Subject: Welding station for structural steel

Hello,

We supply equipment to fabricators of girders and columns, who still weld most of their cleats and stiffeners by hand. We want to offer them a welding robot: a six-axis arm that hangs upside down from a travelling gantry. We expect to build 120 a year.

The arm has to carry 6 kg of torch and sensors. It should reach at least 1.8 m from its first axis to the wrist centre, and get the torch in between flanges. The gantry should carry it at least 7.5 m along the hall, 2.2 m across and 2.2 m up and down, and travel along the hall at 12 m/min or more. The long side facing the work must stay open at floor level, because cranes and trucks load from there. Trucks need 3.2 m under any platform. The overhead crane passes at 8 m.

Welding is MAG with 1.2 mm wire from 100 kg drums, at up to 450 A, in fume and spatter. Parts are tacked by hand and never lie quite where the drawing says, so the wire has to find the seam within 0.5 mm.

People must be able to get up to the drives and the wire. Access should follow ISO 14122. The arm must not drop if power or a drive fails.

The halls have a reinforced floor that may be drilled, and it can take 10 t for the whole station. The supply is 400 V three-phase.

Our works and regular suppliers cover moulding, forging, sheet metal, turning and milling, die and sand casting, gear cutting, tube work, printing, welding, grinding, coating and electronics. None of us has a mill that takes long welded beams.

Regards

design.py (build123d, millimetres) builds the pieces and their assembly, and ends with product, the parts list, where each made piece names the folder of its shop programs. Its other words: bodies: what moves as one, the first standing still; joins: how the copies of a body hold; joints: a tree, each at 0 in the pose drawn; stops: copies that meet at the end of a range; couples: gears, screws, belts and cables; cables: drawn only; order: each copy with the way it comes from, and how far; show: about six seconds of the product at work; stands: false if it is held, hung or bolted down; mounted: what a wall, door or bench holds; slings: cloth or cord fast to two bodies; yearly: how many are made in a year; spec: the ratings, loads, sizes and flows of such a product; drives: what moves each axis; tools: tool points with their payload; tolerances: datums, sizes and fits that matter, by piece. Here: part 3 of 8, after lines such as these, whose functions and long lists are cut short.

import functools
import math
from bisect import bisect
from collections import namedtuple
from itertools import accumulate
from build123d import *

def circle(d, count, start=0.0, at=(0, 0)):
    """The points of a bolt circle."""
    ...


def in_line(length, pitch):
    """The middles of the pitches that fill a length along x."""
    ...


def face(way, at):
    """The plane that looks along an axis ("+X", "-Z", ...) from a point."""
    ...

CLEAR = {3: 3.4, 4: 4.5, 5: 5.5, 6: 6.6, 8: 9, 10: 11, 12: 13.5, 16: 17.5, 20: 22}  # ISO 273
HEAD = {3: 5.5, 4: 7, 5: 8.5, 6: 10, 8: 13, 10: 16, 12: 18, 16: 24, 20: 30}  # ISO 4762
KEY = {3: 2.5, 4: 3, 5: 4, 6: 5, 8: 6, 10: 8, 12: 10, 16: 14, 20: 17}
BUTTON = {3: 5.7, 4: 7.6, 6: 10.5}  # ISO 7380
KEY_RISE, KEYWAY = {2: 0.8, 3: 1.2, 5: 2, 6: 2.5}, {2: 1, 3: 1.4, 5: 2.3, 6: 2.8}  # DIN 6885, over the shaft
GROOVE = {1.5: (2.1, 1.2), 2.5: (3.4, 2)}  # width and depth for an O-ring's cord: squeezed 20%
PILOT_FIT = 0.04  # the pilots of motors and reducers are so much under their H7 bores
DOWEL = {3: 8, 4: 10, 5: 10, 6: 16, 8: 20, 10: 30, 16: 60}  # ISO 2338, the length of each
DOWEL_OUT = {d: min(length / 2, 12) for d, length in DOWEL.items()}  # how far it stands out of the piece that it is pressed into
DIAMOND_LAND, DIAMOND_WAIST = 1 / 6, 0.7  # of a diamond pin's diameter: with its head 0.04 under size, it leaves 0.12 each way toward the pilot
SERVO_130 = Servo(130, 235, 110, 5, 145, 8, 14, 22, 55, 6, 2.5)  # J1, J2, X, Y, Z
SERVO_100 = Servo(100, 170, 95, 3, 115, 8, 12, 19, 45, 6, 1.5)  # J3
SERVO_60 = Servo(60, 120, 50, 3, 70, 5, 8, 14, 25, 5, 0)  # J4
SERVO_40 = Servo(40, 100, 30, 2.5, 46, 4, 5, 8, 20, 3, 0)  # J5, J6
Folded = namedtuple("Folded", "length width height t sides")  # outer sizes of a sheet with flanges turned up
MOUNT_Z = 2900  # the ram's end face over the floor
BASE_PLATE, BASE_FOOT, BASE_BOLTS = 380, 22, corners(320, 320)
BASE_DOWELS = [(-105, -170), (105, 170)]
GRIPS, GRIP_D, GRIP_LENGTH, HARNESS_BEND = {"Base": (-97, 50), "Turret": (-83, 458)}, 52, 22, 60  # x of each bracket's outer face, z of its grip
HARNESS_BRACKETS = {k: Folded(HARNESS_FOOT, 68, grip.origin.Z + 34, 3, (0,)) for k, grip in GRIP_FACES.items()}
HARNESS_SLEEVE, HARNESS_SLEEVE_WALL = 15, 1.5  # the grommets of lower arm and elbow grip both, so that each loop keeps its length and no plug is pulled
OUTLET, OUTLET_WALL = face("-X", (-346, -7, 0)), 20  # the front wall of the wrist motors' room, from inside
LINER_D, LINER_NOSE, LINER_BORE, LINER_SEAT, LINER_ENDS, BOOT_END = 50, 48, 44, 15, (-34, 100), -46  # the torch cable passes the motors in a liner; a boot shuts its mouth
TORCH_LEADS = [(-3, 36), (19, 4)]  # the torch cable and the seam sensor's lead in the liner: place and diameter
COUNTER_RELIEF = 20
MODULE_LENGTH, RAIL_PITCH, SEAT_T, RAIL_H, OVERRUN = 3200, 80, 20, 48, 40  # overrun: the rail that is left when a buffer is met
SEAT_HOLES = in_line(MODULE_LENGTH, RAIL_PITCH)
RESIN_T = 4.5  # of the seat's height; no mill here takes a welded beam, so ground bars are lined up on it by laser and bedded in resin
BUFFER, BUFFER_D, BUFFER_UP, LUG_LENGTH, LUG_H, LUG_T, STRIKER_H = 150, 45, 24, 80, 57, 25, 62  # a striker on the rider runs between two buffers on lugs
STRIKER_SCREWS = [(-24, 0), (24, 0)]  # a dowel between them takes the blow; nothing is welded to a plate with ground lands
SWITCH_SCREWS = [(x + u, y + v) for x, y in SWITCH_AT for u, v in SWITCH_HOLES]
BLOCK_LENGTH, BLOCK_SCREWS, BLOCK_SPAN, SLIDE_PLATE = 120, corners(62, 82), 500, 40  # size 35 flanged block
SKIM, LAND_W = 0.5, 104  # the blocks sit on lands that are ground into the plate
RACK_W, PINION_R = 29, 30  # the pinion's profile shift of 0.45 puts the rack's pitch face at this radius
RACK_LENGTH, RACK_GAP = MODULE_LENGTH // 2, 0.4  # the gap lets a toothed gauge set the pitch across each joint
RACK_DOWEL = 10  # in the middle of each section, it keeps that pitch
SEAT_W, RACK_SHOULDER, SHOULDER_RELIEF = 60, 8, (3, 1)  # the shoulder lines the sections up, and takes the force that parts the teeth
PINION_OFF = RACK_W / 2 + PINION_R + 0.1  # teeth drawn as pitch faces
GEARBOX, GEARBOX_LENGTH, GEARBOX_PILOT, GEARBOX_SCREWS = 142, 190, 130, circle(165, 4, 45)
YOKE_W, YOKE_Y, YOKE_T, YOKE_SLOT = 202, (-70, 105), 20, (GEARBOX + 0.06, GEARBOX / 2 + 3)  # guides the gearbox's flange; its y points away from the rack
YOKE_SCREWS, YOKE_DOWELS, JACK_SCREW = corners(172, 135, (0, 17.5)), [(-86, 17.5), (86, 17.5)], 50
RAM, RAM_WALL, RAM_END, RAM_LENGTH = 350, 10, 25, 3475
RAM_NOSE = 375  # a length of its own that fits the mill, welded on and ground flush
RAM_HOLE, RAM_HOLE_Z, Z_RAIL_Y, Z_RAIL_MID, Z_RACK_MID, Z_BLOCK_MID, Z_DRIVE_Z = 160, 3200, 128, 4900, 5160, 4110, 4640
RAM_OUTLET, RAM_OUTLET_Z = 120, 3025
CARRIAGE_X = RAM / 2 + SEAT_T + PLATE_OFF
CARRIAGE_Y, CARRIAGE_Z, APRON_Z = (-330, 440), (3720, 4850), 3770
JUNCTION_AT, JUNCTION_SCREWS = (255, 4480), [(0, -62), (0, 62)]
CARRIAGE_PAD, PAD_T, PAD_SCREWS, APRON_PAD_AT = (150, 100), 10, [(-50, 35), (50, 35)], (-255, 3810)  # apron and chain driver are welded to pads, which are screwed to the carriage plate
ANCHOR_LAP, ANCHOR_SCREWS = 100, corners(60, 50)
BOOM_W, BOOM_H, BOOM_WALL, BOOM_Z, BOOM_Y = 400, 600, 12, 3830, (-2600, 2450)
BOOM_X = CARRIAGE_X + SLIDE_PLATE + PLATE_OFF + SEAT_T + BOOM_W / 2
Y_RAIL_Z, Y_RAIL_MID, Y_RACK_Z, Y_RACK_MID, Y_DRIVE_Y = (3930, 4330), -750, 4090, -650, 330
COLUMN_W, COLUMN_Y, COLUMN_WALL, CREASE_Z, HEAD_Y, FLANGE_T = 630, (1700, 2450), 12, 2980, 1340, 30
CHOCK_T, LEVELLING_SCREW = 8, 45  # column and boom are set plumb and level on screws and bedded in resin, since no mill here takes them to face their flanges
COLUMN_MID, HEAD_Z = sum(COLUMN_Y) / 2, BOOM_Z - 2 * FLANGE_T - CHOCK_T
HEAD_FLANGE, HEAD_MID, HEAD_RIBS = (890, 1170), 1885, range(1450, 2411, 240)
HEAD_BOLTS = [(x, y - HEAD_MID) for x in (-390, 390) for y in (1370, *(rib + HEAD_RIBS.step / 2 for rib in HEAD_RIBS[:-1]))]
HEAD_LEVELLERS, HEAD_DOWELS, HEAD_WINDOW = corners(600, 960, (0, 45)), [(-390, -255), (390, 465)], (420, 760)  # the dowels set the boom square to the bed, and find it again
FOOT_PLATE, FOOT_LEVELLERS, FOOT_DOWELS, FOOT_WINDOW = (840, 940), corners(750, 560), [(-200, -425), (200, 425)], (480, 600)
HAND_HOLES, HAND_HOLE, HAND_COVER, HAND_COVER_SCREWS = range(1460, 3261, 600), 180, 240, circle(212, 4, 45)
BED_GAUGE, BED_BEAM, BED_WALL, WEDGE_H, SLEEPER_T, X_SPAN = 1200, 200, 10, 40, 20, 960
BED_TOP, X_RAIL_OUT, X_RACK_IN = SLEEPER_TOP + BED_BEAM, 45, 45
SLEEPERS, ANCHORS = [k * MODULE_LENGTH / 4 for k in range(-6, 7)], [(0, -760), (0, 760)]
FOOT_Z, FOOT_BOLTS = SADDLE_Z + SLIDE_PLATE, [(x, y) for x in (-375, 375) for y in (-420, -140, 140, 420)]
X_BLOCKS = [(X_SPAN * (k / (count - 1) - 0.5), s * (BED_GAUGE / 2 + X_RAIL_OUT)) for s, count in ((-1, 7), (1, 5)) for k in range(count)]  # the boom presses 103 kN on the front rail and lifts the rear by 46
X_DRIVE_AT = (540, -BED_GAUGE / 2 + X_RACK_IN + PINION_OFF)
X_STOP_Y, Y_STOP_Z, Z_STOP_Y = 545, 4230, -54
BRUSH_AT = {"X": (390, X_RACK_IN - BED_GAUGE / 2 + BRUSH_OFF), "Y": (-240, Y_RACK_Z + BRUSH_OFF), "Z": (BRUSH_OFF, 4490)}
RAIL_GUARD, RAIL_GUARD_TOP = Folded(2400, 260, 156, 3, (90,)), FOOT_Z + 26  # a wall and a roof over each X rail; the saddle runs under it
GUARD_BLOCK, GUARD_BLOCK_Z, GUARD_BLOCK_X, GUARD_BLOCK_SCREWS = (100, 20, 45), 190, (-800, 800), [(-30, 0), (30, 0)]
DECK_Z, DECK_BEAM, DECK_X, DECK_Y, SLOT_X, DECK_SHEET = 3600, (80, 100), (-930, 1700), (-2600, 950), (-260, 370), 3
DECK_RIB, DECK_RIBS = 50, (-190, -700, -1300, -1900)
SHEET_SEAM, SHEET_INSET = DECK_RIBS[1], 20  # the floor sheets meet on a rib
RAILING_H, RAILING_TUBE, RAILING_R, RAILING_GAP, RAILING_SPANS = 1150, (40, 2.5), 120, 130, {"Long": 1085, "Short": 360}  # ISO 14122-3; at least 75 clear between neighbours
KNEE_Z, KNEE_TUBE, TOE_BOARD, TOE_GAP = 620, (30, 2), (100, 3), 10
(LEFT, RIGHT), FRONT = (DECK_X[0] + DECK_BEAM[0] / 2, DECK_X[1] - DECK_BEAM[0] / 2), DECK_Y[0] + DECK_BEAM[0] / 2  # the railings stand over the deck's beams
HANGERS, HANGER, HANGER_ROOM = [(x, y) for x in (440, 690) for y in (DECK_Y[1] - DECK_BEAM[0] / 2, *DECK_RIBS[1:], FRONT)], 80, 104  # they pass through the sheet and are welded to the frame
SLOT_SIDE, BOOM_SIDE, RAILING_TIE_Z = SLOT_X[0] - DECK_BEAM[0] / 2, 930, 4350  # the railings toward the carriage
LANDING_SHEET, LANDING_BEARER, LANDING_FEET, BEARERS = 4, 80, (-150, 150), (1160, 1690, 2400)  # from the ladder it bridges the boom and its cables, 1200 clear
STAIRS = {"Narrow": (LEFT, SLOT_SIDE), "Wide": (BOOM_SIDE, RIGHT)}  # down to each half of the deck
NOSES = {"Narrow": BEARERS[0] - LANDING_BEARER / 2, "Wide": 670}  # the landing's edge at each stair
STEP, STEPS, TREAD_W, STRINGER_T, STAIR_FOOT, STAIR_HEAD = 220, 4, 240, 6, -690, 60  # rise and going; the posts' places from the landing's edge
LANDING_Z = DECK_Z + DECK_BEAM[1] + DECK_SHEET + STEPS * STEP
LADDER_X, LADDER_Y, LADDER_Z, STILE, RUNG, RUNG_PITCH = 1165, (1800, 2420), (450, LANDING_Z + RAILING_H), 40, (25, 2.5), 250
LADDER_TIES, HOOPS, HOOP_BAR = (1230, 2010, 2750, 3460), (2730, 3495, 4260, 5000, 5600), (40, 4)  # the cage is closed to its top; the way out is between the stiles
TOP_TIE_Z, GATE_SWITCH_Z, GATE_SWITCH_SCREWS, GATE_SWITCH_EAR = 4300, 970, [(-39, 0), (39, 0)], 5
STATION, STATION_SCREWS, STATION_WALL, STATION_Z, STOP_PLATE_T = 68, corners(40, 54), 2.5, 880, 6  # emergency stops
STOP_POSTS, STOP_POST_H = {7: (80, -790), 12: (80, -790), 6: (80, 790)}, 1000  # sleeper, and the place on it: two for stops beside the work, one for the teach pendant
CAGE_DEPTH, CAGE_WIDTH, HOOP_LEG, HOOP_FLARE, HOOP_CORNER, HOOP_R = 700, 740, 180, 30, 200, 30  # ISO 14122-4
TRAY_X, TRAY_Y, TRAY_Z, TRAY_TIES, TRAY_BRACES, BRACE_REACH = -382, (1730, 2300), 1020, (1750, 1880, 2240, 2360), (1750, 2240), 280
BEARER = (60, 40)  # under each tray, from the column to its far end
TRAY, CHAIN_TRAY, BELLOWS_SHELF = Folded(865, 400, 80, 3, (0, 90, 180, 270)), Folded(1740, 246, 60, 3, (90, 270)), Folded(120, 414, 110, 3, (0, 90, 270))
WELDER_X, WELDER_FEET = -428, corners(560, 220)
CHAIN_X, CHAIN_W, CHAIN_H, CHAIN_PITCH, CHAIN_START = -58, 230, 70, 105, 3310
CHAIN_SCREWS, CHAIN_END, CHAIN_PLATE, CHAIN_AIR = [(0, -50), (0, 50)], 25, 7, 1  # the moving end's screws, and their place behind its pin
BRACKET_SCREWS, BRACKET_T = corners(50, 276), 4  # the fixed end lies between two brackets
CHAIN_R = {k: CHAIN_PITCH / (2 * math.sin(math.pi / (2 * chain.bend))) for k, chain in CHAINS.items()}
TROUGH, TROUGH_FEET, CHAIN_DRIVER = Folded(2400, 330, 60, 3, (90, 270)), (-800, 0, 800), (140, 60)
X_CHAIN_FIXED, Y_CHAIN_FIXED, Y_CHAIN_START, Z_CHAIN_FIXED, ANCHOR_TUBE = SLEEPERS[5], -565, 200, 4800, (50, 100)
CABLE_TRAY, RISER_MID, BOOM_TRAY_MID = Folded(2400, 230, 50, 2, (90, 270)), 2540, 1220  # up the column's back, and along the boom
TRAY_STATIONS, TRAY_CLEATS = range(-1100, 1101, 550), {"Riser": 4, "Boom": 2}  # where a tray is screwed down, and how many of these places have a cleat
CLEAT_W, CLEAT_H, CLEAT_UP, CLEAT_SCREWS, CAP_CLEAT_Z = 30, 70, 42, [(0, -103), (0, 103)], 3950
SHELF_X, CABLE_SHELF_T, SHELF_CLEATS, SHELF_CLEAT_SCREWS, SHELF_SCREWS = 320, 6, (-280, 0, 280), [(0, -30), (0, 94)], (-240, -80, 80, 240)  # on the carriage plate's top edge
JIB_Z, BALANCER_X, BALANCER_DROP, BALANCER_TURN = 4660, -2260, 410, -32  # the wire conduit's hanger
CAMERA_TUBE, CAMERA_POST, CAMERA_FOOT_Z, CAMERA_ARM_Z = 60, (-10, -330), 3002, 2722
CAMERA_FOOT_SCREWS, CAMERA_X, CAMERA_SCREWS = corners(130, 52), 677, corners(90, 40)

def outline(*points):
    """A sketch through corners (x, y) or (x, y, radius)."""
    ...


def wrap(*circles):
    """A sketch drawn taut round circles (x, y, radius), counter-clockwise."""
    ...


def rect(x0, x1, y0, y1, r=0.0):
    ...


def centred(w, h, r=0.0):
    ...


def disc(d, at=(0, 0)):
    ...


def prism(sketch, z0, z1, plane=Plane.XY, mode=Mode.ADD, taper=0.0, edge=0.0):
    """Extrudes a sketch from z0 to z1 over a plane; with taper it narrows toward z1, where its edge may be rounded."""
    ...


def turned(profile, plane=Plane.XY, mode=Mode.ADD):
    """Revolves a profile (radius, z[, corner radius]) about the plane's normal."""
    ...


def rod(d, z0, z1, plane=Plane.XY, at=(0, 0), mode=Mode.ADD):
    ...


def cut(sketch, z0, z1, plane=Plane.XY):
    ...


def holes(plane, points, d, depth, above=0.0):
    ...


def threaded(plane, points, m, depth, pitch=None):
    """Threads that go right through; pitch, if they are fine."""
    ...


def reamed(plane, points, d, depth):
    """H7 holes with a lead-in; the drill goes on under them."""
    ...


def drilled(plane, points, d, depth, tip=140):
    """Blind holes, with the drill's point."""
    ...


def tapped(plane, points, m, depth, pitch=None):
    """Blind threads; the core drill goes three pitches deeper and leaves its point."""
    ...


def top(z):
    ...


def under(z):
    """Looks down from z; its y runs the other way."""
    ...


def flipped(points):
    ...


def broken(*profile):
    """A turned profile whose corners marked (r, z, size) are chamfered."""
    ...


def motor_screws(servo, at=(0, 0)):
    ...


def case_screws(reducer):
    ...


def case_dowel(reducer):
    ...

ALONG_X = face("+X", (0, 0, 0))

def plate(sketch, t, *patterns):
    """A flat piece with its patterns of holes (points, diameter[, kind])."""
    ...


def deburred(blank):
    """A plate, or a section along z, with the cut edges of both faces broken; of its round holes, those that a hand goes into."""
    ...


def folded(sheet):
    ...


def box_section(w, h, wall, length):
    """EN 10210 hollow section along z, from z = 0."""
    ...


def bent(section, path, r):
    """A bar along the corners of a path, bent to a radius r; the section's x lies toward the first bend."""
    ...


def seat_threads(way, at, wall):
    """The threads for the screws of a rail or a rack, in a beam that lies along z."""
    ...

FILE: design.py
def make_sleeper():
    return deburred(plate(centred(250, 1640, 10), SLEEPER_T, (ANCHORS, 26), (BRACKET_SCREWS, 6, "tapped")))


def make_bed_beam(rail=X_RAIL_OUT):
    with BuildPart() as beam:
        add(deburred(box_section(BED_BEAM, BED_BEAM, BED_WALL, MODULE_LENGTH)))
        seat_threads((0, 1, 0), (rail, BED_BEAM / 2, MODULE_LENGTH / 2), BED_WALL)
    return beam.part


def make_rack_beam():
    with BuildPart() as beam:
        add(make_bed_beam(-X_RAIL_OUT))
        seat_threads((0, 1, 0), (X_RACK_IN, BED_BEAM / 2, MODULE_LENGTH / 2), BED_WALL)
    return beam.part


def seat_strip(t):
    return plate(centred(MODULE_LENGTH, SEAT_W), t, (SEAT_HOLES, CLEAR[8]))


def make_seat_bar():
    return seat_strip(SEAT_T - RESIN_T)


def rack_seat_section(stock=0.0):
    """Across a rack's seat bar, with the stock that is ground off its seat and its shoulder."""
    side, seat, back, (wide, deep) = SEAT_W / 2, SEAT_T - RESIN_T, RACK_W / 2, SHOULDER_RELIEF
    return [(-side, 0), (side, 0), (side, seat + RACK_SHOULDER), (back - stock, seat + RACK_SHOULDER), (back - stock, seat - deep),
            (back - wide, seat - deep), (back - wide, seat + stock), (-side, seat + stock)]


def make_rack_seat_bar():  # its dowel holes are reamed through the rack's sections once these are set
    seat = SEAT_T - RESIN_T
    with BuildPart() as bar:
        prism(outline(*rack_seat_section()), -MODULE_LENGTH / 2, MODULE_LENGTH / 2, ALONG_X)
        holes(top(seat), SEAT_HOLES, CLEAR[8], seat)
        reamed(top(seat), in_line(MODULE_LENGTH, RACK_LENGTH), RACK_DOWEL, seat)
    return bar.part


def make_resin_bed():  # poured under the seat bar round waxed plugs, once the beam's welding is done
    return seat_strip(RESIN_T)


def make_rail_guard():
    rise = GUARD_BLOCK_Z - RAIL_GUARD_TOP + RAIL_GUARD.width / 2
    with BuildPart() as guard:
        folded(RAIL_GUARD)
        holes(top(RAIL_GUARD.t), [(x, rise + u) for x in GUARD_BLOCK_X for u, _ in GUARD_BLOCK_SCREWS], CLEAR[8], RAIL_GUARD.t)
    return guard.part


def make_guard_block():
    length, width, height = GUARD_BLOCK
    with BuildPart() as block:
        prism(centred(length, width), 0, height)
        tapped(top(height), GUARD_BLOCK_SCREWS, 8, 16)
    return block.part


def make_chain_trough():
    with BuildPart() as trough:
        folded(TROUGH)
        holes(top(TROUGH.t), [(x + u, v) for x in TROUGH_FEET for u, v in BRACKET_SCREWS], CLEAR[6], TROUGH.t)
    return trough.part


DRIVER_REACH = BOOM_X - CARRIAGE_X - SLIDE_PLATE - PAD_T  # to the chain's screws

def make_chain_driver():  # takes a chain's moving end along it or across it
    w, h = CHAIN_DRIVER
    with BuildPart() as driver:
        add(deburred(box_section(w, h, 6, DRIVER_REACH + w / 2)))
        threaded(face("+Y", (0, h / 2, DRIVER_REACH)), CHAIN_SCREWS + [(v, u) for u, v in CHAIN_SCREWS], 6, 6)
    return driver.part


ANCHOR_Y = -RAM / 2 - CHAIN_TRAY.t - CHAIN_H - round(2 * CHAIN_R["Z"]) - CHAIN_AIR


def make_anchor_arm():  # laps on the carriage plate
    length, wall = CARRIAGE_Y[0] + ANCHOR_LAP - ANCHOR_Y, 8
    with BuildPart() as arm:
        add(deburred(box_section(*ANCHOR_TUBE, wall, length)))
        threaded(face("+X", (ANCHOR_TUBE[0] / 2, 0, length - ANCHOR_LAP / 2)), [(v, u) for u, v in ANCHOR_SCREWS], 8, wall)
    return arm.part


def make_carriage_pad():
    return plate(centred(*CARRIAGE_PAD, 5), PAD_T, (PAD_SCREWS, CLEAR[10]))


TRAY_HOLES = [(x, y) for x in TRAY_STATIONS for _, y in CLEAT_SCREWS]


def make_cable_tray():
    with BuildPart() as tray:
        folded(CABLE_TRAY)
        holes(top(CABLE_TRAY.t), TRAY_HOLES, CLEAR[6], CABLE_TRAY.t)
    return tray.part


SHELF_HOLES = [(-y, CARRIAGE_X + SLIDE_PLATE / 2 - SHELF_X) for y in SHELF_SCREWS]


def make_cable_shelf():  # x runs along the welding bundle
    reach = SHELF_CLEATS[-1] + 25
    return deburred(plate(rect(-reach, reach, CARRIAGE_X - SHELF_X, SHELF_CLEAT_SCREWS[1][1] + 11, 6), CABLE_SHELF_T, (SHELF_HOLES, CLEAR[6]), ([(x, y) for x in SHELF_CLEATS for _, y in SHELF_CLEAT_SCREWS], 6, "tapped")))


def make_chain_anchor():  # holds the fixed end of the ram's chain
    reach = CARRIAGE_X - CHAIN_X
    with BuildPart() as anchor:
        add(deburred(box_section(*ANCHOR_TUBE, 6, reach + 160)))
        threaded(face("+X", (ANCHOR_TUBE[0] / 2, 0, reach)), BRACKET_SCREWS, 6, 6)
    return anchor.part


BUFFER_SEAT = face("-X", (0, BUFFER_UP, LUG_T / 2))


def make_stop_lug():
    with BuildPart() as lug:
        prism(rect(0, LUG_LENGTH, 0, LUG_H), 0, LUG_T)  # its top is the overtravel switch's target
        tapped(BUFFER_SEAT, [(0, 0)], 10, 18)
    return lug.part


STRIKER_SEAT = face("+Y", (0, STRIKER_H / 2, LUG_T / 2))


def make_striker():
    with BuildPart() as striker:
        prism(centred(LUG_LENGTH, STRIKER_H), 0, LUG_T)
        tapped(STRIKER_SEAT, STRIKER_SCREWS, 10, 18)
        reamed(STRIKER_SEAT, [(0, 0)], 10, DOWEL[10] / 2 + 1)
    return striker.part


def striker_holes(x, y, turn=False):
    return ([(x + (v if turn else u), y + (u if turn else v)) for u, v in STRIKER_SCREWS], CLEAR[10]), ([(x, y)], 10, "reamed")


def block_holes(places, turn=False):
    return [(x + (v if turn else u), y + (u if turn else v)) for x, y in places for u, v in BLOCK_SCREWS]


def drive_holes(at, turn=0):
    """For a gearbox and its yoke; the gearbox's nose has air, so that it can be set into mesh."""
    placed = lambda points: [tuple((Pos(*at) * Rot(0, 0, turn) * Pos(*p)).position)[:2] for p in points]
    return ([at], GEARBOX_PILOT + 4), (placed(GEARBOX_SCREWS + YOKE_SCREWS), 10, "tapped"), (placed(YOKE_DOWELS), 10, "reamed")


JACK_SEAT = face("+Y", (0, YOKE_Y[1], YOKE_T / 2))


def yoke_blank():
    slot, depth = YOKE_SLOT[0] / 2 - 2, YOKE_SLOT[1] - 2
    half = [(slot, depth, 8), (slot, YOKE_Y[0]), (YOKE_W / 2, YOKE_Y[0], 4), (YOKE_W / 2, YOKE_Y[1], 8)]
    return plate(outline(*half, *((-x, *rest) for x, *rest in half[::-1])), YOKE_T)


def make_drive_yoke():  # its cheeks take the drive's thrust; its jack screw sets the backlash and takes the force that parts the teeth
    width, depth = YOKE_SLOT
    with BuildPart() as yoke:
        add(yoke_blank())
        cut(rect(-width / 2, width / 2, YOKE_Y[0] - 20, depth, 9), -0.5, YOKE_T)
        holes(top(YOKE_T), YOKE_SCREWS, CLEAR[10], YOKE_T)
        reamed(top(YOKE_T), YOKE_DOWELS, 10, YOKE_T)
        threaded(JACK_SEAT, [(0, 0)], 10, YOKE_Y[1] - depth)
    return yoke.part


SADDLE = 1300, 1460
SADDLE_LANDS = [Pos(0, s * (BED_GAUGE / 2 + X_RAIL_OUT)) * centred(SADDLE[0], LAND_W) for s in (-1, 1)]


def make_saddle():
    with BuildPart() as saddle:
        add(deburred(plate(centred(*SADDLE, 30), SLIDE_PLATE, (block_holes(X_BLOCKS), CLEAR[10]), (FOOT_BOLTS, 20, "tapped"), (FOOT_DOWELS, 16, "reamed"), ([BRUSH_AT["X"]], 12, "tapped"),
                  *drive_holes(X_DRIVE_AT), *striker_holes(0, X_STOP_Y))))
        for land in SADDLE_LANDS:
            cut(land, 0, SKIM)
        tapped(under(0), flipped([(u, X_STOP_Y + v) for u, v in SWITCH_SCREWS]), 3, 10)
    return saddle.part


def framed(size, window, t, *patterns):
    """A flange, or the resin under it, with a window into the column."""
    with BuildPart() as frame:
        add(plate(centred(*size, 10), t, *patterns))
        cut(centred(*window, 80), 0, t)
    return frame.part


def make_column_foot():
    return deburred(framed(FOOT_PLATE, FOOT_WINDOW, FLANGE_T, (FOOT_BOLTS, CLEAR[20]), (FOOT_LEVELLERS, 16, "tapped"), (FOOT_DOWELS, 16, "reamed")))


def make_foot_chock():  # poured round waxed screws and dowels
    return framed(FOOT_PLATE, FOOT_WINDOW, CHOCK_T, (FOOT_BOLTS, CLEAR[20]), (FOOT_LEVELLERS + FOOT_DOWELS, CLEAR[16]))


COLUMN_FOOT_TOP, COLUMN_D = FOOT_Z + CHOCK_T + FLANGE_T, COLUMN_Y[1] - COLUMN_Y[0]
HEAD_H, HEAD_REACH = HEAD_Z - CREASE_Z, COLUMN_Y[0] - HEAD_Y
HEAD_LEAN = math.atan2(HEAD_REACH, HEAD_H)


def column_wall(z0, z1, back=True):
    """A wall across the column between two heights; the back carries the cable tray."""
    screws = [(x, RISER_MID + z - z0) for z, x in TRAY_HOLES if z0 < RISER_MID + z < z1]
    return deburred(plate(rect(-COLUMN_W / 2, COLUMN_W / 2, 0, z1 - z0), COLUMN_WALL, *[(screws, 6, "tapped")] * back))


def make_column_face():
    return column_wall(COLUMN_FOOT_TOP, CREASE_Z, back=False)


def make_column_back():
    return column_wall(COLUMN_FOOT_TOP, CREASE_Z)


def hand_holes(heights):
    """They reach the welds and the paint inside the column."""
    middles = [(COLUMN_D / 2, z) for z in heights]
    return (middles, HAND_HOLE), ([(x + u, z + v) for x, z in middles for u, v in HAND_COVER_SCREWS], 6, "tapped")


def make_column_side():
    return deburred(plate(rect(COLUMN_WALL, COLUMN_D - COLUMN_WALL, 0, CREASE_Z - COLUMN_FOOT_TOP), COLUMN_WALL, *hand_holes([z - COLUMN_FOOT_TOP for z in HAND_HOLES[:-1]])))


def make_hand_hole_cover():
    return plate(disc(HAND_COVER), 3, (HAND_COVER_SCREWS, CLEAR[6]))


def make_head_front():
    return deburred(plate(rect(-COLUMN_W / 2, COLUMN_W / 2, 0, math.hypot(HEAD_H, HEAD_REACH) - COLUMN_WALL * math.tan(HEAD_LEAN)), COLUMN_WALL))


def make_head_back():
    return column_wall(CREASE_Z, HEAD_Z)


def make_head_side():
    front, back = COLUMN_WALL / math.cos(HEAD_LEAN), COLUMN_D - COLUMN_WALL
    return deburred(plate(outline((front, 0), (back, 0), (back, HEAD_H), (front - HEAD_REACH, HEAD_H)), COLUMN_WALL, *hand_holes([HAND_HOLES[-1] - CREASE_Z])))


def make_head_rib():
    return deburred(plate(outline((0, 0), (0, -240), (15, -240), (122, -15), (122, 0)), COLUMN_WALL))


def make_head_flange():
    return deburred(framed(HEAD_FLANGE, HEAD_WINDOW, FLANGE_T, (HEAD_BOLTS, CLEAR[20]), (HEAD_DOWELS, 16, "reamed")))


def make_head_chock():  # poured round waxed screws and dowels
    return framed(HEAD_FLANGE, HEAD_WINDOW, CHOCK_T, (HEAD_BOLTS, CLEAR[20]), (HEAD_LEVELLERS + HEAD_DOWELS, CLEAR[16]))


def make_boom_flange():
    return deburred(plate(centred(*HEAD_FLANGE, 10), FLANGE_T, (HEAD_BOLTS, CLEAR[20]), (HEAD_LEVELLERS, 16, "tapped"), (HEAD_DOWELS, 16, "reamed")))


Y_TROUGH_MID = Y_CHAIN_FIXED - TROUGH_FEET[-1]


def make_boom():  # its y points down
    with BuildPart() as boom:
        add(deburred(box_section(BOOM_W, BOOM_H, BOOM_WALL, BOOM_Y[1] - BOOM_Y[0])))
        for y, z in (*((Y_RAIL_MID, z) for z in Y_RAIL_Z), (Y_RACK_MID, Y_RACK_Z)):
            seat_threads((-1, 0, 0), (-BOOM_W / 2, BOOM_Z + BOOM_H / 2 - z, y - BOOM_Y[0]), BOOM_WALL)
        threaded(face("-Y", (0, -BOOM_H / 2, Y_TROUGH_MID - BOOM_Y[0])), [(v, x + u) for x in TROUGH_FEET for u, v in BRACKET_SCREWS], 6, BOOM_WALL)
        threaded(face("-Y", (0, -BOOM_H / 2, BOOM_TRAY_MID - BOOM_Y[0])), [(y, x) for x, y in TRAY_HOLES], 6, BOOM_WALL)
    return boom.part


BOOM_CAP_T = 6


def make_boom_cap():
    return deburred(plate(centred(BOOM_W - 10, BOOM_H - 10, 15), BOOM_CAP_T, ([(0, 0)], 120), ([(x, BOOM_Z + BOOM_H / 2 - CAP_CLEAT_Z) for _, x in CLEAT_SCREWS], 6, "tapped")))


def make_deck_beam():
    return deburred(box_section(*DECK_BEAM, 4, DECK_Y[1] - DECK_Y[0] - 2 * DECK_BEAM[0]))


def make_deck_end():
    return deburred(box_section(*DECK_BEAM, 4, DECK_X[1] - DECK_X[0]))


LEFT_DECK, RIGHT_DECK = SLOT_X[0] - DECK_X[0], DECK_X[1] - SLOT_X[1]
FRONT_SHEET, REAR_SHEET = (DECK_Y[0] + SHEET_INSET, SHEET_SEAM), (SHEET_SEAM, DECK_Y[1] - SHEET_INSET)


def make_short_deck_rib():
    return box_section(DECK_RIB, DECK_RIB, 3, LEFT_DECK - 2 * DECK_BEAM[0])


def make_long_deck_rib():
    return box_section(DECK_RIB, DECK_RIB, 3, RIGHT_DECK - 2 * DECK_BEAM[0])


def narrow_sheet(ends):
    return deburred(plate(rect(DECK_X[0] + SHEET_INSET, SLOT_X[0] - SHEET_INSET, *ends), DECK_SHEET))


def wide_sheet(ends, *notches):
    with BuildPart() as sheet:
        add(plate(rect(SLOT_X[1] + SHEET_INSET, DECK_X[1] - SHEET_INSET, *ends), DECK_SHEET))
        for room in (*notches, *(Pos(x, y) * centred(HANGER_ROOM, HANGER_ROOM) for x, y in HANGERS if ends[0] <= y <= ends[1])):
            cut(room, 0, DECK_SHEET)
    return deburred(sheet.part)


def make_narrow_deck_sheet():
    return narrow_sheet(REAR_SHEET)


def make_narrow_front_sheet():
    return narrow_sheet(FRONT_SHEET)


def make_wide_deck_sheet():
    return wide_sheet(REAR_SHEET, disc(70, (1153, 922)))


def make_wide_front_sheet():
    return wide_sheet(FRONT_SHEET)


DECK_TOP_Z = DECK_Z + DECK_BEAM[1]
DECK_FLOOR = DECK_TOP_Z + DECK_SHEET


def make_deck_hanger():
    return box_section(HANGER, HANGER, 4, BOOM_Z - DECK_TOP_Z)


POST = RAILING_TUBE[0]


def railing_tube(*path):
    return bent(box_section(POST, *RAILING_TUBE, POST).faces().sort_by(Axis.Z)[0], path, RAILING_R)


def railing(span):
    """Two posts and their hand rail, bent from one tube; it runs along x."""
    rail = RAILING_H - POST / 2
    return (-span / 2, 0, 0), (-span / 2, 0, rail), (span / 2, 0, rail), (span / 2, 0, 0)


def make_long_railing():
    return railing_tube(*railing(RAILING_SPANS["Long"]))


def make_short_railing():
    return railing_tube(*railing(RAILING_SPANS["Short"]))


def knee_rail(length):
    return box_section(KNEE_TUBE[0], *KNEE_TUBE, length)


def make_long_knee_rail():
    return knee_rail(RAILING_SPANS["Long"] - POST)


def make_short_knee_rail():
    return knee_rail(RAILING_SPANS["Short"] - POST)


def toe_board(span):
    return deburred(plate(centred(span + RAILING_GAP - TOE_GAP, TOE_BOARD[0]), TOE_BOARD[1]))


def make_long_toe_board():
    return toe_board(RAILING_SPANS["Long"])


def make_short_toe_board():
    return toe_board(RAILING_SPANS["Short"])


STAIR_SIDES, STILE_FACE = [(x, NOSES[name]) for name, sides in STAIRS.items() for x in sides], LADDER_X - STILE / 2
BEARER_Z = LANDING_Z - LANDING_SHEET - LANDING_BEARER / 2
STAIR_RUN = STAIR_HEAD - STAIR_FOOT - POST  # between the posts at its foot and its head
STAIR_RAIL = (0, 0, 0), (0, 0, 1140), (0, 630, 1770), (0, STAIR_RUN + POST / 2, 1770)
TREADS = {name: Folded(right - left - STRINGER_T, TREAD_W, 40, 3, (90, 270)) for name, (left, right) in STAIRS.items()}


def make_landing_foot():
    return box_section(60, LANDING_BEARER, 4, BEARER_Z - LANDING_BEARER / 2 - BOOM_Z - BOOM_H)


def bearer(length):
    return box_section(LANDING_BEARER, LANDING_BEARER, 4, length)


def make_landing_bearer():
    return deburred(bearer(RIGHT - LEFT + POST))


def make_rear_landing_bearer():
    return deburred(bearer(STILE_FACE - LEFT + POST / 2))


def make_short_landing_joist():
    return bearer(BEARERS[1] - BEARERS[0] - LANDING_BEARER)


def make_long_landing_joist():
    return bearer(BEARERS[2] - BEARERS[1] - LANDING_BEARER)


def make_stair_joist():
    return bearer(NOSES["Narrow"] - NOSES["Wide"] - LANDING_BEARER)


def make_stair_header():
    return deburred(bearer(RIGHT - BOOM_SIDE + POST))


LANDING_LEG = BOOM_SIDE - POST / 2, RIGHT + POST / 2


def make_landing():  # the gate swings over the bridge, and the wide stair starts a metre beside it
    left, (inner, right), (_, side, back) = LEFT - POST / 2, LANDING_LEG, (y + LANDING_BEARER / 2 for y in BEARERS)
    return deburred(plate(outline((left, NOSES["Narrow"]), (inner, NOSES["Narrow"]), (inner, BEARERS[0]), (right, BEARERS[0]), (right, side), (STILE_FACE, side), (STILE_FACE, back), (left, back)), LANDING_SHEET))


def make_stair_landing():  # meets the landing on its first bearer
    return deburred(plate(rect(*LANDING_LEG, NOSES["Wide"], BEARERS[0]), LANDING_SHEET))


def make_railing_tie():
    return box_section(30, 30, 3, BOOM_SIDE - POST / 2 - BOOM_X - BOOM_W / 2)


def make_stop_post():
    return box_section(POST, POST, 3, STOP_POST_H)


def make_stop_plate():
    return plate(centred(STATION, STATION, 5), STOP_PLATE_T, (STATION_SCREWS, 4, "tapped"))


def make_stringer():  # from the foot post's face to the first bearer
    run, rise = -STAIR_FOOT - POST / 2, STEPS * STEP - LANDING_SHEET
    return deburred(plate(outline((0, 0), (180, 0), (run, run - 180), (run, rise), (rise - 235, rise), (0, 235)), STRINGER_T))


def tread(stair):
    with BuildPart() as step:
        folded(TREADS[stair])
    return step.part


def make_narrow_tread():
    return tread("Narrow")


def make_wide_tread():
    return tread("Wide")


def make_stair_rail():
    return railing_tube(*STAIR_RAIL)


STAIR_KNEE_LENGTH = STAIR_RUN * math.sqrt(2)


def make_stair_knee_rail():
    with BuildPart() as rail:
        add(knee_rail(STAIR_KNEE_LENGTH + 40).moved(Pos(0, 0, -20)))
        prism(outline((-20, -20), (20, 20), (20, STAIR_KNEE_LENGTH + 20), (-20, STAIR_KNEE_LENGTH - 20)), -20, 20, Plane.XZ, Mode.INTERSECT)  # both ends mitred
    return rail.part


JIB_REACH = DECK_X[0] + (DECK_BEAM[0] - POST) / 2 - BALANCER_X


def make_conduit_jib():
    with BuildPart() as jib:
        add(deburred(box_section(POST, POST, 3, JIB_REACH + 30)))
        holes(face("-Y", (0, -POST / 2, JIB_REACH)), [(0, 0)], CLEAR[8], POST)
    return jib.part


GATE_SWITCH_SEAT = Plane((-STILE / 2, 0, LANDING_Z + GATE_SWITCH_Z - LADDER_Z[0]), x_dir=(0, 0, 1), z_dir=(-1, 0, 0))


def make_ladder_stile():
    with BuildPart() as stile:
        add(deburred(box_section(STILE, STILE, 3, LADDER_Z[1] - LADDER_Z[0])))
        threaded(GATE_SWITCH_SEAT, GATE_SWITCH_SCREWS, 4, 3)
    return stile.part


def make_ladder_tie():
    with BuildPart() as tie:
        add(box_section(30, 30, 3, STILE_FACE - BOOM_X - COLUMN_W / 2))
        holes(face("-X", (-15, 0, 50)), [(0, 0)], 11, 30)
    return tie.part


def make_top_ladder_tie():
    return box_section(30, 30, 3, LADDER_X - STILE / 2 - BOOM_X - BOOM_W / 2)


def make_ladder_rung():
    with BuildPart() as rung:
        rod(RUNG[0], 0, LADDER_Y[1] - LADDER_Y[0] - STILE)
        rod(RUNG[0] - 2 * RUNG[1], 0, LADDER_Y[1] - LADDER_Y[0] - STILE, mode=Mode.SUBTRACT)
    return rung.part


HOOP_SPAN = LADDER_Y[1] - LADDER_Y[0] + STILE + HOOP_BAR[1]  # its legs lap on the stiles
HALF_HOOP = [(-STILE, HOOP_SPAN / 2), (HOOP_LEG, HOOP_SPAN / 2), (HOOP_LEG + (CAGE_WIDTH - HOOP_SPAN) / 2 / math.tan(math.radians(HOOP_FLARE)), CAGE_WIDTH / 2),
             (CAGE_DEPTH - HOOP_CORNER, CAGE_WIDTH / 2), (CAGE_DEPTH, CAGE_WIDTH / 2 - HOOP_CORNER)]
HOOP = HALF_HOOP + flipped(HALF_HOOP[::-1])
HALF_STRAPS = [(440, CAGE_WIDTH / 2, 90), (CAGE_DEPTH - HOOP_CORNER / 2, (CAGE_WIDTH - HOOP_CORNER) / 2, 45), (CAGE_DEPTH, 0, 0)]  # x, y, and the way that each looks
STRAPS = HALF_STRAPS + [(x, -y, -way) for x, y, way in HALF_STRAPS[1::-1]]


def make_cage_hoop():
    return bent(centred(*HOOP_BAR[::-1]), HOOP, HOOP_R)


def make_cage_strap():
    return deburred(plate(rect(-10, HOOPS[-1] - HOOPS[0] + 10, -HOOP_BAR[0] / 2, HOOP_BAR[0] / 2), HOOP_BAR[1]))


def make_welder_tray():
    with BuildPart() as tray:
        folded(TRAY)
        holes(top(TRAY.t), [(x + WELDER_X - TRAY_X, y) for x, y in WELDER_FEET], CLEAR[8], TRAY.t)
    return tray.part


def make_tray_tie():
    return box_section(60, 60, 4, BOOM_X - COLUMN_W / 2 - TRAY_X - TRAY.length / 2)


def make_tray_bearer():
    return deburred(box_section(*BEARER, 3, BOOM_X - COLUMN_W / 2 - TRAY_X + TRAY.length / 2 - 40))


BRACE_LENGTH = BRACE_REACH * math.sqrt(2)


def make_tray_brace():
    with BuildPart() as brace:
        add(box_section(60, 60, 4, BRACE_LENGTH + 80).moved(Pos(0, 0, -40)))
        prism(outline((-40, -40), (40, 40), (40, BRACE_LENGTH - 40), (-40, BRACE_LENGTH + 40)), -40, 40, Plane.XZ, Mode.INTERSECT)  # both ends mitred
    return brace.part


Y_BLOCKS = [(s * BLOCK_SPAN / 2, z) for z in Y_RAIL_Z for s in (-1, 1)]
Z_BLOCKS = [(y, Z_BLOCK_MID + s * BLOCK_SPAN / 2) for y in (-Z_RAIL_Y, Z_RAIL_Y) for s in (-1, 1)]
Y_DRIVE_AT, Z_DRIVE_AT = (Y_DRIVE_Y, Y_RACK_Z + PINION_OFF), (PINION_OFF, Z_DRIVE_Z)
CHAIN_Y = -RAM / 2 - CHAIN_TRAY.t - CHAIN_H / 2
CHAIN_END_Z = CHAIN_START + CHAIN_END
DRIVER_PAD_AT, ANCHOR_AT = (Y_CHAIN_START - CHAIN_END, CARRIAGE_Z[1] - CARRIAGE_PAD[1] / 2 - 1), (CARRIAGE_Y[0] + ANCHOR_LAP / 2, Z_CHAIN_FIXED)
RAIL_BRAKES = [(y, Z_BLOCK_MID) for y in (-Z_RAIL_Y, Z_RAIL_Y)]  # they hold the ram if the motor's brake, the gearbox or the pinion fails


def from_foot(points):
    return [(y, z - CARRIAGE_Z[0]) for y, z in points]


CARRIAGE_H = CARRIAGE_Z[1] - CARRIAGE_Z[0]
Y_LANDS = [Pos(0, z - CARRIAGE_Z[0]) * rect(*CARRIAGE_Y, -LAND_W / 2, LAND_W / 2) for z in Y_RAIL_Z]
Z_LANDS = [Pos(y, 0) * rect(-LAND_W / 2, LAND_W / 2, 0, CARRIAGE_H) for y in (-Z_RAIL_Y, Z_RAIL_Y)]


def make_carriage_plate():
    patterns = [(block_holes(Y_BLOCKS) + block_holes(Z_BLOCKS + RAIL_BRAKES, True), CLEAR[10]), *drive_holes(Y_DRIVE_AT), *drive_holes(Z_DRIVE_AT, -90), ([BRUSH_AT["Y"], BRUSH_AT["Z"]], 12, "tapped"),
                ([JUNCTION_AT], 20), ([(JUNCTION_AT[0] + u, JUNCTION_AT[1] + v) for u, v in JUNCTION_SCREWS], 6, "tapped"), *striker_holes(0, Y_STOP_Z), *striker_holes(Z_STOP_Y, Z_BLOCK_MID, True),
                ([(y + u, z + up * v) for (y, z), up in ((APRON_PAD_AT, 1), (DRIVER_PAD_AT, -1)) for u, v in PAD_SCREWS], 10, "tapped"), ([(ANCHOR_AT[0] + u, ANCHOR_AT[1] + v) for u, v in ANCHOR_SCREWS], CLEAR[8])]
    with BuildPart() as carriage:
        add(deburred(plate(rect(*CARRIAGE_Y, 0, CARRIAGE_H, 20), SLIDE_PLATE, *((from_foot(points), *hole) for points, *hole in patterns))))
        for lands, z in ((Z_LANDS, 0), (Y_LANDS, SLIDE_PLATE - SKIM)):
            for land in lands:
                cut(land, z, z + SKIM)
        tapped(top(SLIDE_PLATE), from_foot([(u, Y_STOP_Z - v) for u, v in SWITCH_SCREWS]), 3, 10)
        tapped(under(0), flipped(from_foot([(Z_STOP_Y - v, Z_BLOCK_MID + u) for u, v in SWITCH_SCREWS])), 3, 10)
        tapped(face("+Y", (0, CARRIAGE_H, SLIDE_PLATE / 2)), [(y, 0) for y in SHELF_SCREWS], 6, 12)
    return carriage.part


def make_apron():
    x1, y = CHAIN_X + CHAIN_TRAY.width / 2 + 6, -RAM / 2 - 8
    return deburred(plate(outline((-230, -448, 10), (CARRIAGE_X - PAD_T, -448, 10), (CARRIAGE_X - PAD_T, y), (x1, y), (x1, -262, 6), (-230, -262, 10)), 10))


RAM_FOOT = MOUNT_Z + RAM_END


def make_ram():
    with BuildPart() as ram:
        add(deburred(box_section(RAM, RAM, RAM_WALL, RAM_LENGTH)))
        threaded(face("-Y", (CHAIN_X, -RAM / 2, CHAIN_END_Z - RAM_FOOT - RAM_NOSE)), [(v, u) for u, v in CHAIN_SCREWS], 6, RAM_WALL)
        for y, z in ((-Z_RAIL_Y, Z_RAIL_MID), (Z_RAIL_Y, Z_RAIL_MID), (0, Z_RACK_MID)):
            seat_threads((1, 0, 0), (RAM / 2, y, z - RAM_FOOT - RAM_NOSE), RAM_WALL)
    return ram.part


def make_ram_nose():
    front = lambda x, z: face("-Y", (x, -RAM / 2, z - RAM_FOOT))
    with BuildPart() as nose:
        add(box_section(RAM, RAM, RAM_WALL, RAM_NOSE))
        holes(front(0, RAM_HOLE_Z), [(0, 0)], RAM_HOLE, RAM_WALL)  # the cables go in
        holes(face("-X", (-RAM / 2, 0, RAM_OUTLET_Z - RAM_FOOT)), [(0, 0)], RAM_OUTLET, RAM_WALL)  # and come out
        threaded(front(CAMERA_POST[0], CAMERA_FOOT_Z), CAMERA_FOOT_SCREWS, 10, RAM_WALL)
    return nose.part


RAM_END_STOCK, RAM_END_STUDS = 5, [(-135, 0), (135, 0)]  # the arm's seat is faced and drilled once the plate is welded to the ram's nose; two sunk studs hold both to the table


def ram_end_blank():
    with BuildPart() as blank:
        add(plate(centred(RAM + 14, RAM + 14, 20), RAM_END + RAM_END_STOCK, ([(0, 0)], 200), (RAM_END_STUDS, CLEAR[6])))
        drilled(under(0), RAM_END_STUDS, 12, RAM_END_STOCK + 7, tip=118)
    return blank.part


def make_ram_end_plate():
    seat = under(RAM_END_STOCK)
    with BuildPart() as end:
        add(ram_end_blank())
        cut(centred(RAM + 20, RAM + 20), RAM_END_STOCK, -1)
        threaded(seat, BASE_BOLTS, 16, RAM_END)
        reamed(seat, BASE_DOWELS, 8, RAM_END)
    return end.part


CHAIN_TRAY_Z = CHAIN_START - 25 + CHAIN_TRAY.length / 2


def make_chain_tray():
    with BuildPart() as tray:
        folded(CHAIN_TRAY)
        holes(top(CHAIN_TRAY.t), [(CHAIN_END_Z - CHAIN_TRAY_Z + u, v) for u, v in CHAIN_SCREWS], CLEAR[6], CHAIN_TRAY.t)
    return tray.part

def make_bellows_shelf():
    with BuildPart() as shelf:
        folded(BELLOWS_SHELF)
    return shelf.part


def make_camera_foot():
    return plate(centred(170, 88, 3), 10, (CAMERA_FOOT_SCREWS, CLEAR[10]))


def make_camera_stub():
    return box_section(CAMERA_TUBE - 10, CAMERA_TUBE - 10, 3, -CAMERA_POST[1] - CAMERA_TUBE / 2 - RAM / 2 - 10)


def make_camera_post():
    with BuildPart() as post:
        add(deburred(box_section(CAMERA_TUBE, CAMERA_TUBE, 3, CAMERA_FOOT_Z - CAMERA_ARM_Z + CAMERA_TUBE)))
        holes(face("+X", (CAMERA_TUBE / 2, 0, 83)), [(0, 0)], 24, 3)  # for a cable
    return post.part


def make_camera_cap():
    return plate(centred(CAMERA_TUBE - 2, CAMERA_TUBE - 2, 4), 3, ([(0, 0)], 3))


def make_camera_arm():
    return box_section(CAMERA_TUBE, CAMERA_TUBE, 3, CAMERA_X - 8 - CAMERA_POST[0] - CAMERA_TUBE / 2)


def make_camera_plate():
    return plate(centred(120, 72, 4), 8, (CAMERA_SCREWS, CLEAR[5]))


# ================================================================ bought parts, to their catalogue sizes
@functools.cache
def make_screw(m, length):  # ISO 4762
    with BuildPart() as screw:
        turned(broken((0, -length), (m / 2, -length, min(0.12 * m, 0.6)), (m / 2, 0), (HEAD[m] / 2, 0), (HEAD[m] / 2, m, 0.08 * m), (0, m)))
        cut(hexagon(KEY[m]), 0.45 * m, m)
    return screw.part


def hexagon(flats):
    return outline(*circle(flats / math.cos(math.pi / 6), 6))


@functools.cache
def make_button_screw(m, length):  # ISO 7380
    with BuildPart() as screw:
        turned([(0, -length), (0.4 * m, -length), (m / 2, 0.12 * m - length), (m / 2, 0), (BUTTON[m] / 2, 0), (BUTTON[m] / 2, 0.1 * m), (0.42 * BUTTON[m], 0.33 * m), (0.4 * m, 0.55 * m), (0, 0.55 * m)])
        cut(hexagon(round(1.3 * m) / 2), 0.2 * m, m)
    return screw.part


@functools.cache
def make_set_screw(m, length):  # ISO 4026
    with BuildPart() as screw:
        turned(broken((0, -length), (m / 2, -length, 0.12 * m), (m / 2, 0), (0, 0)))
        cut(hexagon(m / 2), -0.5 * m, 0)
    return screw.part


def make_nut(m, flats, height):  # ISO 4032
    return plate(hexagon(flats), height, ([(0, 0)], m))


def ring(bore_d, outer_d, width):
    return plate(disc(outer_d), width, ([(0, 0)], bore_d))


def make_dowel(d, length):  # ISO 2338
    with BuildPart() as pin:
        turned(broken((0, 0), (d / 2, 0, min(0.1 * d, 0.4)), (d / 2, length, min(0.1 * d, 0.4)), (0, length)))
    return pin.part


def make_clocking_dowel(d):
    return make_dowel(d, DOWEL[d])


def make_diamond_pin(d):  # clocks what a pilot centres: its head bears on two lands, and is relieved along x, toward the pilot
    shank, head, lead = DOWEL[d] - DOWEL_OUT[d], (d - PILOT_FIT) / 2, min(0.1 * d, 0.4)
    land, waist = DIAMOND_LAND * d / 2, DIAMOND_WAIST * d / 2
    with BuildPart() as pin:
        turned(broken((0, 0), (d / 2, 0, lead), (d / 2, shank), (head, shank), (head, DOWEL[d], lead), (0, DOWEL[d])))
        for side in (-1, 1):
            cut(outline((side * waist, 0), (side * land, head), (side * d, head), (side * d, -head), (side * land, -head)), shank, DOWEL[d])
    return pin.part


@functools.cache
def make_inner_ring(d, outer, width):
    return ring(d, d + (outer - d) * 0.325, width)


@functools.cache
def make_outer_ring(d, outer, width):  # with its rollers or balls and its seals
    r, lip = (d + (outer - d) * 0.325) / 2 + 0.05, (outer - (outer - d) * 0.325) / 2
    with BuildPart() as race:
        turned([(r, 0.3), (lip, 0.3), (lip, 0), (outer / 2, 0), (outer / 2, width), (lip, width), (lip, width - 0.3), (r, width - 0.3)])
    return race.part


def make_shaft_seal(d, outer, width):  # DIN 3760
    r, o = d / 2, outer / 2
    with BuildPart() as seal:
        turned([(r + 0.8, 0), (o, 0), (o, width), (o - 1, width), (o - 1, 1), (r + 1.8, 1), (r + 1.8, width - 0.5), (r + 0.6, width - 0.5), (r - 0.3, 0.7 * width)])
    return seal.part


def make_sealing_cap():  # its ribbed rubber rim is drawn plain
    r = COUNTER_RELIEF / 2 + 0.2
    with BuildPart() as cap:
        turned(broken((0, 0), (r, 0), (r, 8, 0.3), (r - 0.9, 8), (r - 0.9, 1), (0, 1)))
    return cap.part


def make_key():  # DIN 6885 A 2 x 2 x 10, as it lies in a shaft of 8
    with BuildPart() as key:
        prism(wrap((0, -4, 0.99), (0, 4, 0.99)), 2 + KEY_RISE[2], 4 + KEY_RISE[2], ALONG_X)
    return key.part


def make_insulating_sleeve(m, hole, length, collar, t):
    with BuildPart() as sleeve:
        turned([(m / 2 + 0.05, -length), (hole / 2 - 0.03, -length), (hole / 2 - 0.03, 0), (collar / 2, 0), (collar / 2, t), (m / 2 + 0.05, t)])
    return sleeve.part


def make_grommet(hole, wall, rim, lip, *gripped):  # slit, to go round cables that are already laid; the wall lies below z = 0
    r = hole / 2
    groove = r + 0.2 if gripped else r  # one that grips is tight in its hole, so that the harness can't turn it
    with BuildPart() as grommet:
        turned([(r - rim, -wall - 2.5, 1), (r + lip, -wall - 2.5), (r + lip, -wall), (groove, -wall), (groove, 0), (r + lip, 0), (r + lip, 2.5), (r - rim, 2.5, 1)])
        if gripped:  # a web with a sleeve for each cable; the tie that draws them tight isn't drawn
            rod(hole, 0, 2.5)
        for y, d in gripped:
            rod(d + 2 * HARNESS_SLEEVE_WALL, 0, HARNESS_SLEEVE, at=(0, y))
        for y, d in gripped:
            holes(top(HARNESS_SLEEVE), [(0, y)], d, HARNESS_SLEEVE)
    return grommet.part


J1_LEADS = [(6, -11, 22), (-13, -11, 12), (-8, 8, 11), (-5, 19, 6), (8, 8, 11), (5, 19, 6)]  # x, y and diameter in the J1 tube


def make_harness_grip():  # its groove sits in the bracket, below z = 0
    r, t = GRIP_D / 2, HARNESS_BRACKETS["Base"].t
    end = (GRIP_LENGTH - t) / 2
    with BuildPart() as grip:
        turned([(0, -t - end), (r, -t - end), (r + 3, -t), (r + 0.2, -t), (r + 0.2, 0), (r + 3, 0), (r, end), (0, end)])
        for x, y, d in J1_LEADS:
            holes(top(end), [(x, y)], d, GRIP_LENGTH)
    return grip.part


def make_cable_boot():  # stretched over the liner's nose; its diaphragm is pierced for the two leads
    r, mouth = LINER_NOSE / 2 - 0.3, -OUTLET_WALL - 1
    with BuildPart() as boot:
        turned([(0, BOOT_END), (r + 3, BOOT_END, 4), (r + 3, mouth), (r, mouth), (r, BOOT_END + 2, 1.5), (0, BOOT_END + 2)])
        for x, d in TORCH_LEADS:
            holes(top(BOOT_END + 2), [(x, 0)], d, 2, above=1)
    return boot.part


def servo_section(s):
    """The motor's body, with its corners relieved for the screws."""
    a, k = s.frame / 2, s.pcd / 2 / math.sqrt(2) - HEAD[s.screw] / 2 - 0.5
    r = s.frame / 50
    quarter = [(a, k - r, r), (k, k, 2 * r), (k - r, a, r)]
    return outline(*[(x * c - y * d, x * d + y * c, q) for c, d in ((1, 0), (0, 1), (-1, 0), (0, -1)) for x, y, q in quarter])


PLUG_TURN, J1_PLUG_TURN = 55, -60  # the plugs swivel on their sockets


def plug_way(turn):
    return Vector(-math.cos(math.radians(turn)), 0, math.sin(math.radians(turn)))


def servo_plug(s, d, z, y, turn):
    """A large motor's keyed right-angle plug on its socket."""
    if s is SERVO_130:
        turned([(0, -6), (d / 2 + 3, -6), (d / 2 + 3, 6), (d / 2 - 2, 6), (d / 2 - 2, 14), (d / 2 + 2, 14), (d / 2 + 2, 28), (d / 2, 28), (d / 2, 62, 9), (0, 62)], face("+Y", (0, y, z)))
        rod(d - 6, 0, 30, Plane((0, y + 44, z), z_dir=plug_way(turn)))


MOTOR_SOCKETS = {  # a small motor has one keyed socket, with a screened chamber for the encoder: its face and its width; power and encoder lead leave toward -y
    SERVO_100: (face("-Y", (0, -SERVO_100.frame / 2, 0.7 * SERVO_100.length)), 24), SERVO_60: (face("+Y", (0, SERVO_60.frame / 2, 0.7 * SERVO_60.length)), 18),
    SERVO_40: (top(SERVO_40.length).rotated((0, 0, -90)), 18)}


def keyed(width):
    a = width / 2
    return outline((-a, -a), (a, -a), (a, a - 3), (a - 3, a), (-a, a))


def motor_socket(s):
    seat, width = MOTOR_SOCKETS[s]
    cut(keyed(width - 4), -4, 0, seat)


def make_motor_plug(s):
    width = MOTOR_SOCKETS[s][1]
    with BuildPart() as plug:
        prism(centred(width, width, 2), 0, 0.7 * width)
        prism(keyed(width - 4.1), -3.8, 0)
    return plug.part


@functools.cache
def make_servo_stator(s, turn=PLUG_TURN):  # the flange lies on z = 0, the shaft points to -z
    with BuildPart() as stator:
        prism(centred(s.frame, s.frame), 0, s.flange)
        rod(1.34 * s.frame, 0, s.flange, mode=Mode.INTERSECT)
        prism(servo_section(s), s.flange, 0.6 * s.length)
        rod(s.pilot - PILOT_FIT, -s.pilot_depth, 0)
        servo_plug(s, 34, 0.48 * s.length, s.frame / 2, turn)
        rod(0.55 * s.frame, s.flange, 0.6 * s.length, mode=Mode.SUBTRACT)
        rod(s.shaft + 0.1, -s.pilot_depth, s.flange, mode=Mode.SUBTRACT)
        holes(top(s.flange), motor_screws(s), CLEAR[s.screw], s.flange)
    return stator.part


@functools.cache
def make_servo_rotor(s):
    with BuildPart() as rotor:
        r, drum = s.shaft / 2, 0.275 * s.frame - 0.5
        turned(broken((0, -s.reach), (r, -s.reach, 0.5), (r, s.flange + 0.1), (drum, s.flange + 0.1), (drum, 0.6 * s.length - 0.1), (r, 0.6 * s.length - 0.1), (r, 0.9 * s.length), (0, 0.9 * s.length)))
        prism(rect(0, r + KEY_RISE[s.key], -s.key / 2 + 0.01, s.key / 2 - 0.01), s.key / 2 - s.reach, -s.reach / 4)  # its parallel key
        if s.cord:
            holes(under(-s.reach), [(0, 0)], 6, 14)
    return rotor.part


@functools.cache
def make_servo_brake(s):
    with BuildPart() as brake:
        prism(servo_section(s), 0.6 * s.length, 0.8 * s.length)
        rod(0.9 * s.frame, 0.8 * s.length, 0.84 * s.length)
        rod(s.shaft + 0.1, 0.6 * s.length, s.length, mode=Mode.SUBTRACT)
        if s is SERVO_130:  # screw heads of the end shield
            for point in circle(0.83 * s.frame, 4, 30):
                rod(HEAD[4], 0.84 * s.length, 0.84 * s.length + 4, at=point)
        elif s is not SERVO_40:
            motor_socket(s)
    return brake.part


@functools.cache
def make_servo_encoder(s, turn=PLUG_TURN):
    with BuildPart() as encoder:
        turned([(0, 0.84 * s.length), (0.38 * s.frame, 0.84 * s.length), (0.36 * s.frame, s.length, s.frame / 20), (0, s.length)])
        servo_plug(s, 26, 0.92 * s.length, 0.38 * s.frame, turn)
        rod(s.shaft + 0.1, 0.84 * s.length, 0.91 * s.length, mode=Mode.SUBTRACT)
        if s is SERVO_40:
            motor_socket(s)
    return encoder.part


O_RING_Z, O_RING = -12, 2.5
O_RING_W, O_RING_DEEP = GROOVE[O_RING]


def ring_bores(r):
    """The O-rings of a reducer that runs in the joint's grease: round its body, and in its output's face inside the screws."""
    return r.body - 2 * O_RING_DEEP, r.out_pcd - 40


def dowel_seat(plane, at, d):
    holes(plane, [at], d, DOWEL[d] - DOWEL_OUT[d])


def make_reducer_case(r):  # the flange seats on z = 0, the body lies below it
    pilot = (r.body - PILOT_FIT) / 2
    with BuildPart() as case:
        turned(broken((r.out / 2 + 0.2, -r.depth), (pilot, -r.depth, 1), (pilot, 0), (r.od / 2, 0), (r.od / 2, r.flange, 0.5), (r.out / 2 + 0.2, r.flange)))
        holes(top(r.flange), case_screws(r), CLEAR[r.screw], r.flange)
        dowel_seat(under(0), *case_dowel(r))
        if r.depth > 30:
            turned([(r.body / 2 + u, O_RING_Z + v * O_RING_W / 2) for u, v in ((-O_RING_DEEP, -1), (1, -1), (1, 1), (-O_RING_DEEP, 1))], mode=Mode.SUBTRACT)
    return case.part


def make_o_ring(d, cord):
    with BuildPart() as seal:
        Torus((d + cord) / 2, cord / 2)
    return seal.part
